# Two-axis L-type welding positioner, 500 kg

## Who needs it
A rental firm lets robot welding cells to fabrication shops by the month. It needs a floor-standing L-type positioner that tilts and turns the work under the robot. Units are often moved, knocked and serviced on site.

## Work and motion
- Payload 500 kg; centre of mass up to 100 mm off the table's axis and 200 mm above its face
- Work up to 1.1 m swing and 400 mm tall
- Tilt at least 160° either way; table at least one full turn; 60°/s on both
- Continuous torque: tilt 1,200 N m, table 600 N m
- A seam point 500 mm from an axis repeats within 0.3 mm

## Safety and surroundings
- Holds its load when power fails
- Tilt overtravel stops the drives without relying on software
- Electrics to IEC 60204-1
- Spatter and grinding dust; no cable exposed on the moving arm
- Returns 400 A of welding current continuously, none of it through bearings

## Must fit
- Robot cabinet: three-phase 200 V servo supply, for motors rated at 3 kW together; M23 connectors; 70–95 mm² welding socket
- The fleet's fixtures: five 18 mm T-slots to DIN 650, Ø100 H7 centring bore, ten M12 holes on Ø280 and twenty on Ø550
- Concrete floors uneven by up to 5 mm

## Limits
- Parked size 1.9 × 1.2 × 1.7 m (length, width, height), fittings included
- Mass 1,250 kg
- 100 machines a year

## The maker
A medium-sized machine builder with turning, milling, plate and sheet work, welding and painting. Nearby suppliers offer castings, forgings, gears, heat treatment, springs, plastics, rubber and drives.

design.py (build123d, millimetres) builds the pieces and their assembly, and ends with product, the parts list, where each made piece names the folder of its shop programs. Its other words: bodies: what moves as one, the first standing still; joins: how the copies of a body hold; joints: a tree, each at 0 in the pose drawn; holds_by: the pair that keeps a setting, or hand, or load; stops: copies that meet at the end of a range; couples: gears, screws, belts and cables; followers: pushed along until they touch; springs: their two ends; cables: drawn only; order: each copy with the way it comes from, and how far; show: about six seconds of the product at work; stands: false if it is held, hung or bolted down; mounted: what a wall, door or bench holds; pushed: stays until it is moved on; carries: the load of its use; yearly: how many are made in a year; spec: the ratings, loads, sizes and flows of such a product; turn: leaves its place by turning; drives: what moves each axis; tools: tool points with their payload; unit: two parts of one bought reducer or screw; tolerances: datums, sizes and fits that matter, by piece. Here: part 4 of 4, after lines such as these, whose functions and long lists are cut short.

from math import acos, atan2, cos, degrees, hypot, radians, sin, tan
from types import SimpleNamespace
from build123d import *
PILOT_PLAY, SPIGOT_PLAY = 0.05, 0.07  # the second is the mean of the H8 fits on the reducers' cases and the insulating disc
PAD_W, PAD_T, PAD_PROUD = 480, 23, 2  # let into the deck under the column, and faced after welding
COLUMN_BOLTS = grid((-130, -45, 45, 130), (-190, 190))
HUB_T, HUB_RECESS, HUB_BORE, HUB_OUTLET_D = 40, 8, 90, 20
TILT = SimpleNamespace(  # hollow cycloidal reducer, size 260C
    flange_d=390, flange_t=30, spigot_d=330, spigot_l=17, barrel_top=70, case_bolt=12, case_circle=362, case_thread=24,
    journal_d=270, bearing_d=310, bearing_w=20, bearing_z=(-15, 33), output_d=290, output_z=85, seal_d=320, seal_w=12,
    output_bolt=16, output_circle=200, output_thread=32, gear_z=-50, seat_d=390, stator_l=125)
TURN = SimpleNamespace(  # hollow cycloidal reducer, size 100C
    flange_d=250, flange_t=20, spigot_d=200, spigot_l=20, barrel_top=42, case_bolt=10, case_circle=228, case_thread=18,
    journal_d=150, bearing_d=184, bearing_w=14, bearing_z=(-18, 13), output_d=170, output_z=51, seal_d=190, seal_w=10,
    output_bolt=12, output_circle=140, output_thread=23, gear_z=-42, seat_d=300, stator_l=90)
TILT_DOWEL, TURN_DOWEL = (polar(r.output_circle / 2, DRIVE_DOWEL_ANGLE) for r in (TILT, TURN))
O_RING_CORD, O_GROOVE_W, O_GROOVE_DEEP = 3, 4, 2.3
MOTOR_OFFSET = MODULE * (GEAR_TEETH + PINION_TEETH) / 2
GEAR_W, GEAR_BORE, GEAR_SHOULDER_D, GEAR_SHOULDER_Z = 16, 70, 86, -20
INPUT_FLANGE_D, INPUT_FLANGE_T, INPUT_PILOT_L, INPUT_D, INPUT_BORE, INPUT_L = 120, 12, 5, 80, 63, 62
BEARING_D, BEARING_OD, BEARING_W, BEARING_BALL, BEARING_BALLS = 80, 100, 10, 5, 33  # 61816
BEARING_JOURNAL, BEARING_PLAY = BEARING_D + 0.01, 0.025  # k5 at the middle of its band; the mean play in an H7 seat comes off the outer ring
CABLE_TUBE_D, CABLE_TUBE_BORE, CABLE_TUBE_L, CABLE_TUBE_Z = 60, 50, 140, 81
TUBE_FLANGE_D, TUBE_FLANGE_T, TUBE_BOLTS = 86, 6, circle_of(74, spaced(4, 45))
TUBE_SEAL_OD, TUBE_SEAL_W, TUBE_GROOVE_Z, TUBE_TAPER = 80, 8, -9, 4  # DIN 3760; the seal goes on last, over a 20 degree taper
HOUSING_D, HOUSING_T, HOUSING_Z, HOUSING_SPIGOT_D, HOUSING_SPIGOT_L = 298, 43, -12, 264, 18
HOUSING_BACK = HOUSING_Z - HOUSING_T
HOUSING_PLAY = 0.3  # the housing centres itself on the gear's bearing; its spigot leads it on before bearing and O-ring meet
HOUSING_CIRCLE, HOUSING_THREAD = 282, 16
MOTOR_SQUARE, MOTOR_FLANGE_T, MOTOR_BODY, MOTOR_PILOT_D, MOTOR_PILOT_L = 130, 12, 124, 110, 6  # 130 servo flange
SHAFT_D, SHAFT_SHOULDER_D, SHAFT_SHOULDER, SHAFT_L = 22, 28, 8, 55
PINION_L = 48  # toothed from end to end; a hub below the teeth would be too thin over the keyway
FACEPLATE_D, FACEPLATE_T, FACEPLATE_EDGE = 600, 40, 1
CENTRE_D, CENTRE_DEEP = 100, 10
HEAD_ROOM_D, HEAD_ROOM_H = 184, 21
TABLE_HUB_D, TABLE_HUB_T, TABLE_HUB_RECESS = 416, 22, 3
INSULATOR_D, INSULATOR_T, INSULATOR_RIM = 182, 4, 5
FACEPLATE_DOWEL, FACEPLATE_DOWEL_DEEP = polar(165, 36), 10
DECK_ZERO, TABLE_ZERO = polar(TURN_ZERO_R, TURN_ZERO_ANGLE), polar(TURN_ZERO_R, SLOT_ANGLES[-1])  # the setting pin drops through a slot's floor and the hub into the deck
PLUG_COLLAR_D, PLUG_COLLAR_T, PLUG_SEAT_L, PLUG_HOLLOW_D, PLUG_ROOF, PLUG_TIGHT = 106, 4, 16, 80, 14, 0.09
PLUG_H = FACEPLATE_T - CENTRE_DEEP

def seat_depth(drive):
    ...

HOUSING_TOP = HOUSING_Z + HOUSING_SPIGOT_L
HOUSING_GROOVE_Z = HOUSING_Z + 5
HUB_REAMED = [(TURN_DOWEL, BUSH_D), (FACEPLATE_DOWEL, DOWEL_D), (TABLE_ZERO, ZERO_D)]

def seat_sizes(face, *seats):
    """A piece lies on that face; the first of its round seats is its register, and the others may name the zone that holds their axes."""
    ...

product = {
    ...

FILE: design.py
    # Column and arm are each machined whole on a boring mill, from one clamping: the tilt seat square to the column's foot within 0.05 in 400,
    # and the table seat square to the hub's pilot within 0.05 in 400, their axes crossing within 0.2.
    "tolerances": {
        "Column pad": {"general": "ISO 2768-mK", "datums": [[0, 0, PAD_T]], "features": [{"at": [0, 0, PAD_T], "place": 0.05, "ra": 3.2}]},
        "Column foot": {"general": "ISO 2768-mK", "datums": [[0, COLUMN_BOLTS[1][1], 0]], "features": [{"at": [0, COLUMN_BOLTS[1][1], 0], "place": 0.05, "ra": 3.2}]},
        **{name: seat_sizes((r.case_circle / 2, 0, 0), ((r.spigot_d / 2, 0, -r.spigot_l / 2), "H8"), ((HOUSING_SPIGOT_D / 2, 0, 10 - seat_depth(r)), "H8", 0.05))
           for name, r in (("Tilt seat", TILT), ("Table seat", TURN))},
        "Arm hub": seat_sizes((0, -TILT.output_circle / 2, HUB_RECESS), ((TILT.output_d / 2, 0, HUB_RECESS - 1), "H8"), ((*TILT_DOWEL, HUB_T / 2), "H7", 0.05)),
        "Gear housing": seat_sizes((HOUSING_CIRCLE / 2, 0, HOUSING_Z), ((0, BEARING_OD / 2, GEAR_SHOULDER_Z - BEARING_W / 2), "H7"),
                                   ((MOTOR_OFFSET, MOTOR_PILOT_D / 2, HOUSING_BACK + MOTOR_PILOT_L - 1), "H8", 0.06),
                                   ((0, TUBE_SEAL_OD / 2, HOUSING_BACK + TUBE_SEAL_W / 2), "H8", 0.1),
                                   ((0, (HOUSING_SPIGOT_D - HOUSING_PLAY) / 2, HOUSING_TOP - 4), "h8", 0.05),
                                   ((0, (HOUSING_SPIGOT_D - HOUSING_PLAY) / 2 - O_GROOVE_DEEP, HOUSING_GROOVE_Z), "h9")),
        "Centre gear": seat_sizes((GEAR_SHOULDER_D / 2, 0, 0), ((GEAR_BORE / 2, 0, -INPUT_PILOT_L), "H6"), ((BEARING_JOURNAL / 2, 0, GEAR_SHOULDER_Z - BEARING_W / 2), "js5")),
        "Pinion": seat_sizes((0, SHAFT_D / 2 + 3, 0), ((0, SHAFT_D / 2, PINION_L / 2), "H7")),
        "Cable tube": seat_sizes((TUBE_FLANGE_D / 2 - 2, 0, 0), ((CABLE_TUBE_D / 2, 0, -CABLE_TUBE_L / 2), "h7")),
        "Insulating disc": seat_sizes((0, -HUB_BORE / 2 - 5, 0), ((TURN.output_d / 2, 0, -1), "H8"), (((INSULATOR_D - SPIGOT_PLAY) / 2, 0, 0), "h8", 0.05)),
        "Table hub": seat_sizes((0, -HUB_BORE / 2 - 10, TABLE_HUB_RECESS), ((INSULATOR_D / 2, 0, TABLE_HUB_RECESS - 1), "H8"), ((CENTRE_D / 2, 0, TABLE_HUB_T / 2), "H7", 0.05),
                                *(((*spot, TABLE_HUB_T / 2), "H7", 0.05) for spot, _ in HUB_REAMED)),
        "Centring plug": seat_sizes((CENTRE_D / 2 + 2, 0, 0), (((CENTRE_D + PLUG_TIGHT) / 2, 0, -PLUG_SEAT_L / 2), "h7"), (((CENTRE_D - PILOT_PLAY) / 2, 0, PLUG_H / 2), "js7", 0.03)),
        "Faceplate": seat_sizes((0, HEAD_ROOM_D / 2 + 20, -FACEPLATE_T), ((CENTRE_D / 2, 0, -CENTRE_DEEP / 2), "H7"),
                                *(((*spot, 5 - FACEPLATE_T), "H7", 0.05) for spot in (FACEPLATE_DOWEL, TABLE_ZERO))),
        "together": [["Column pad", "Column foot"], ["Column front", "Joint ring"]],
    },
    "spec": {
        "grams": 1100000,
        "volts": 200, "watts": 3000,
        "loads": [{"joint": "tilt", "newton_metres": 1200}, {"joint": "turn", "newton_metres": 600}],
    },
}
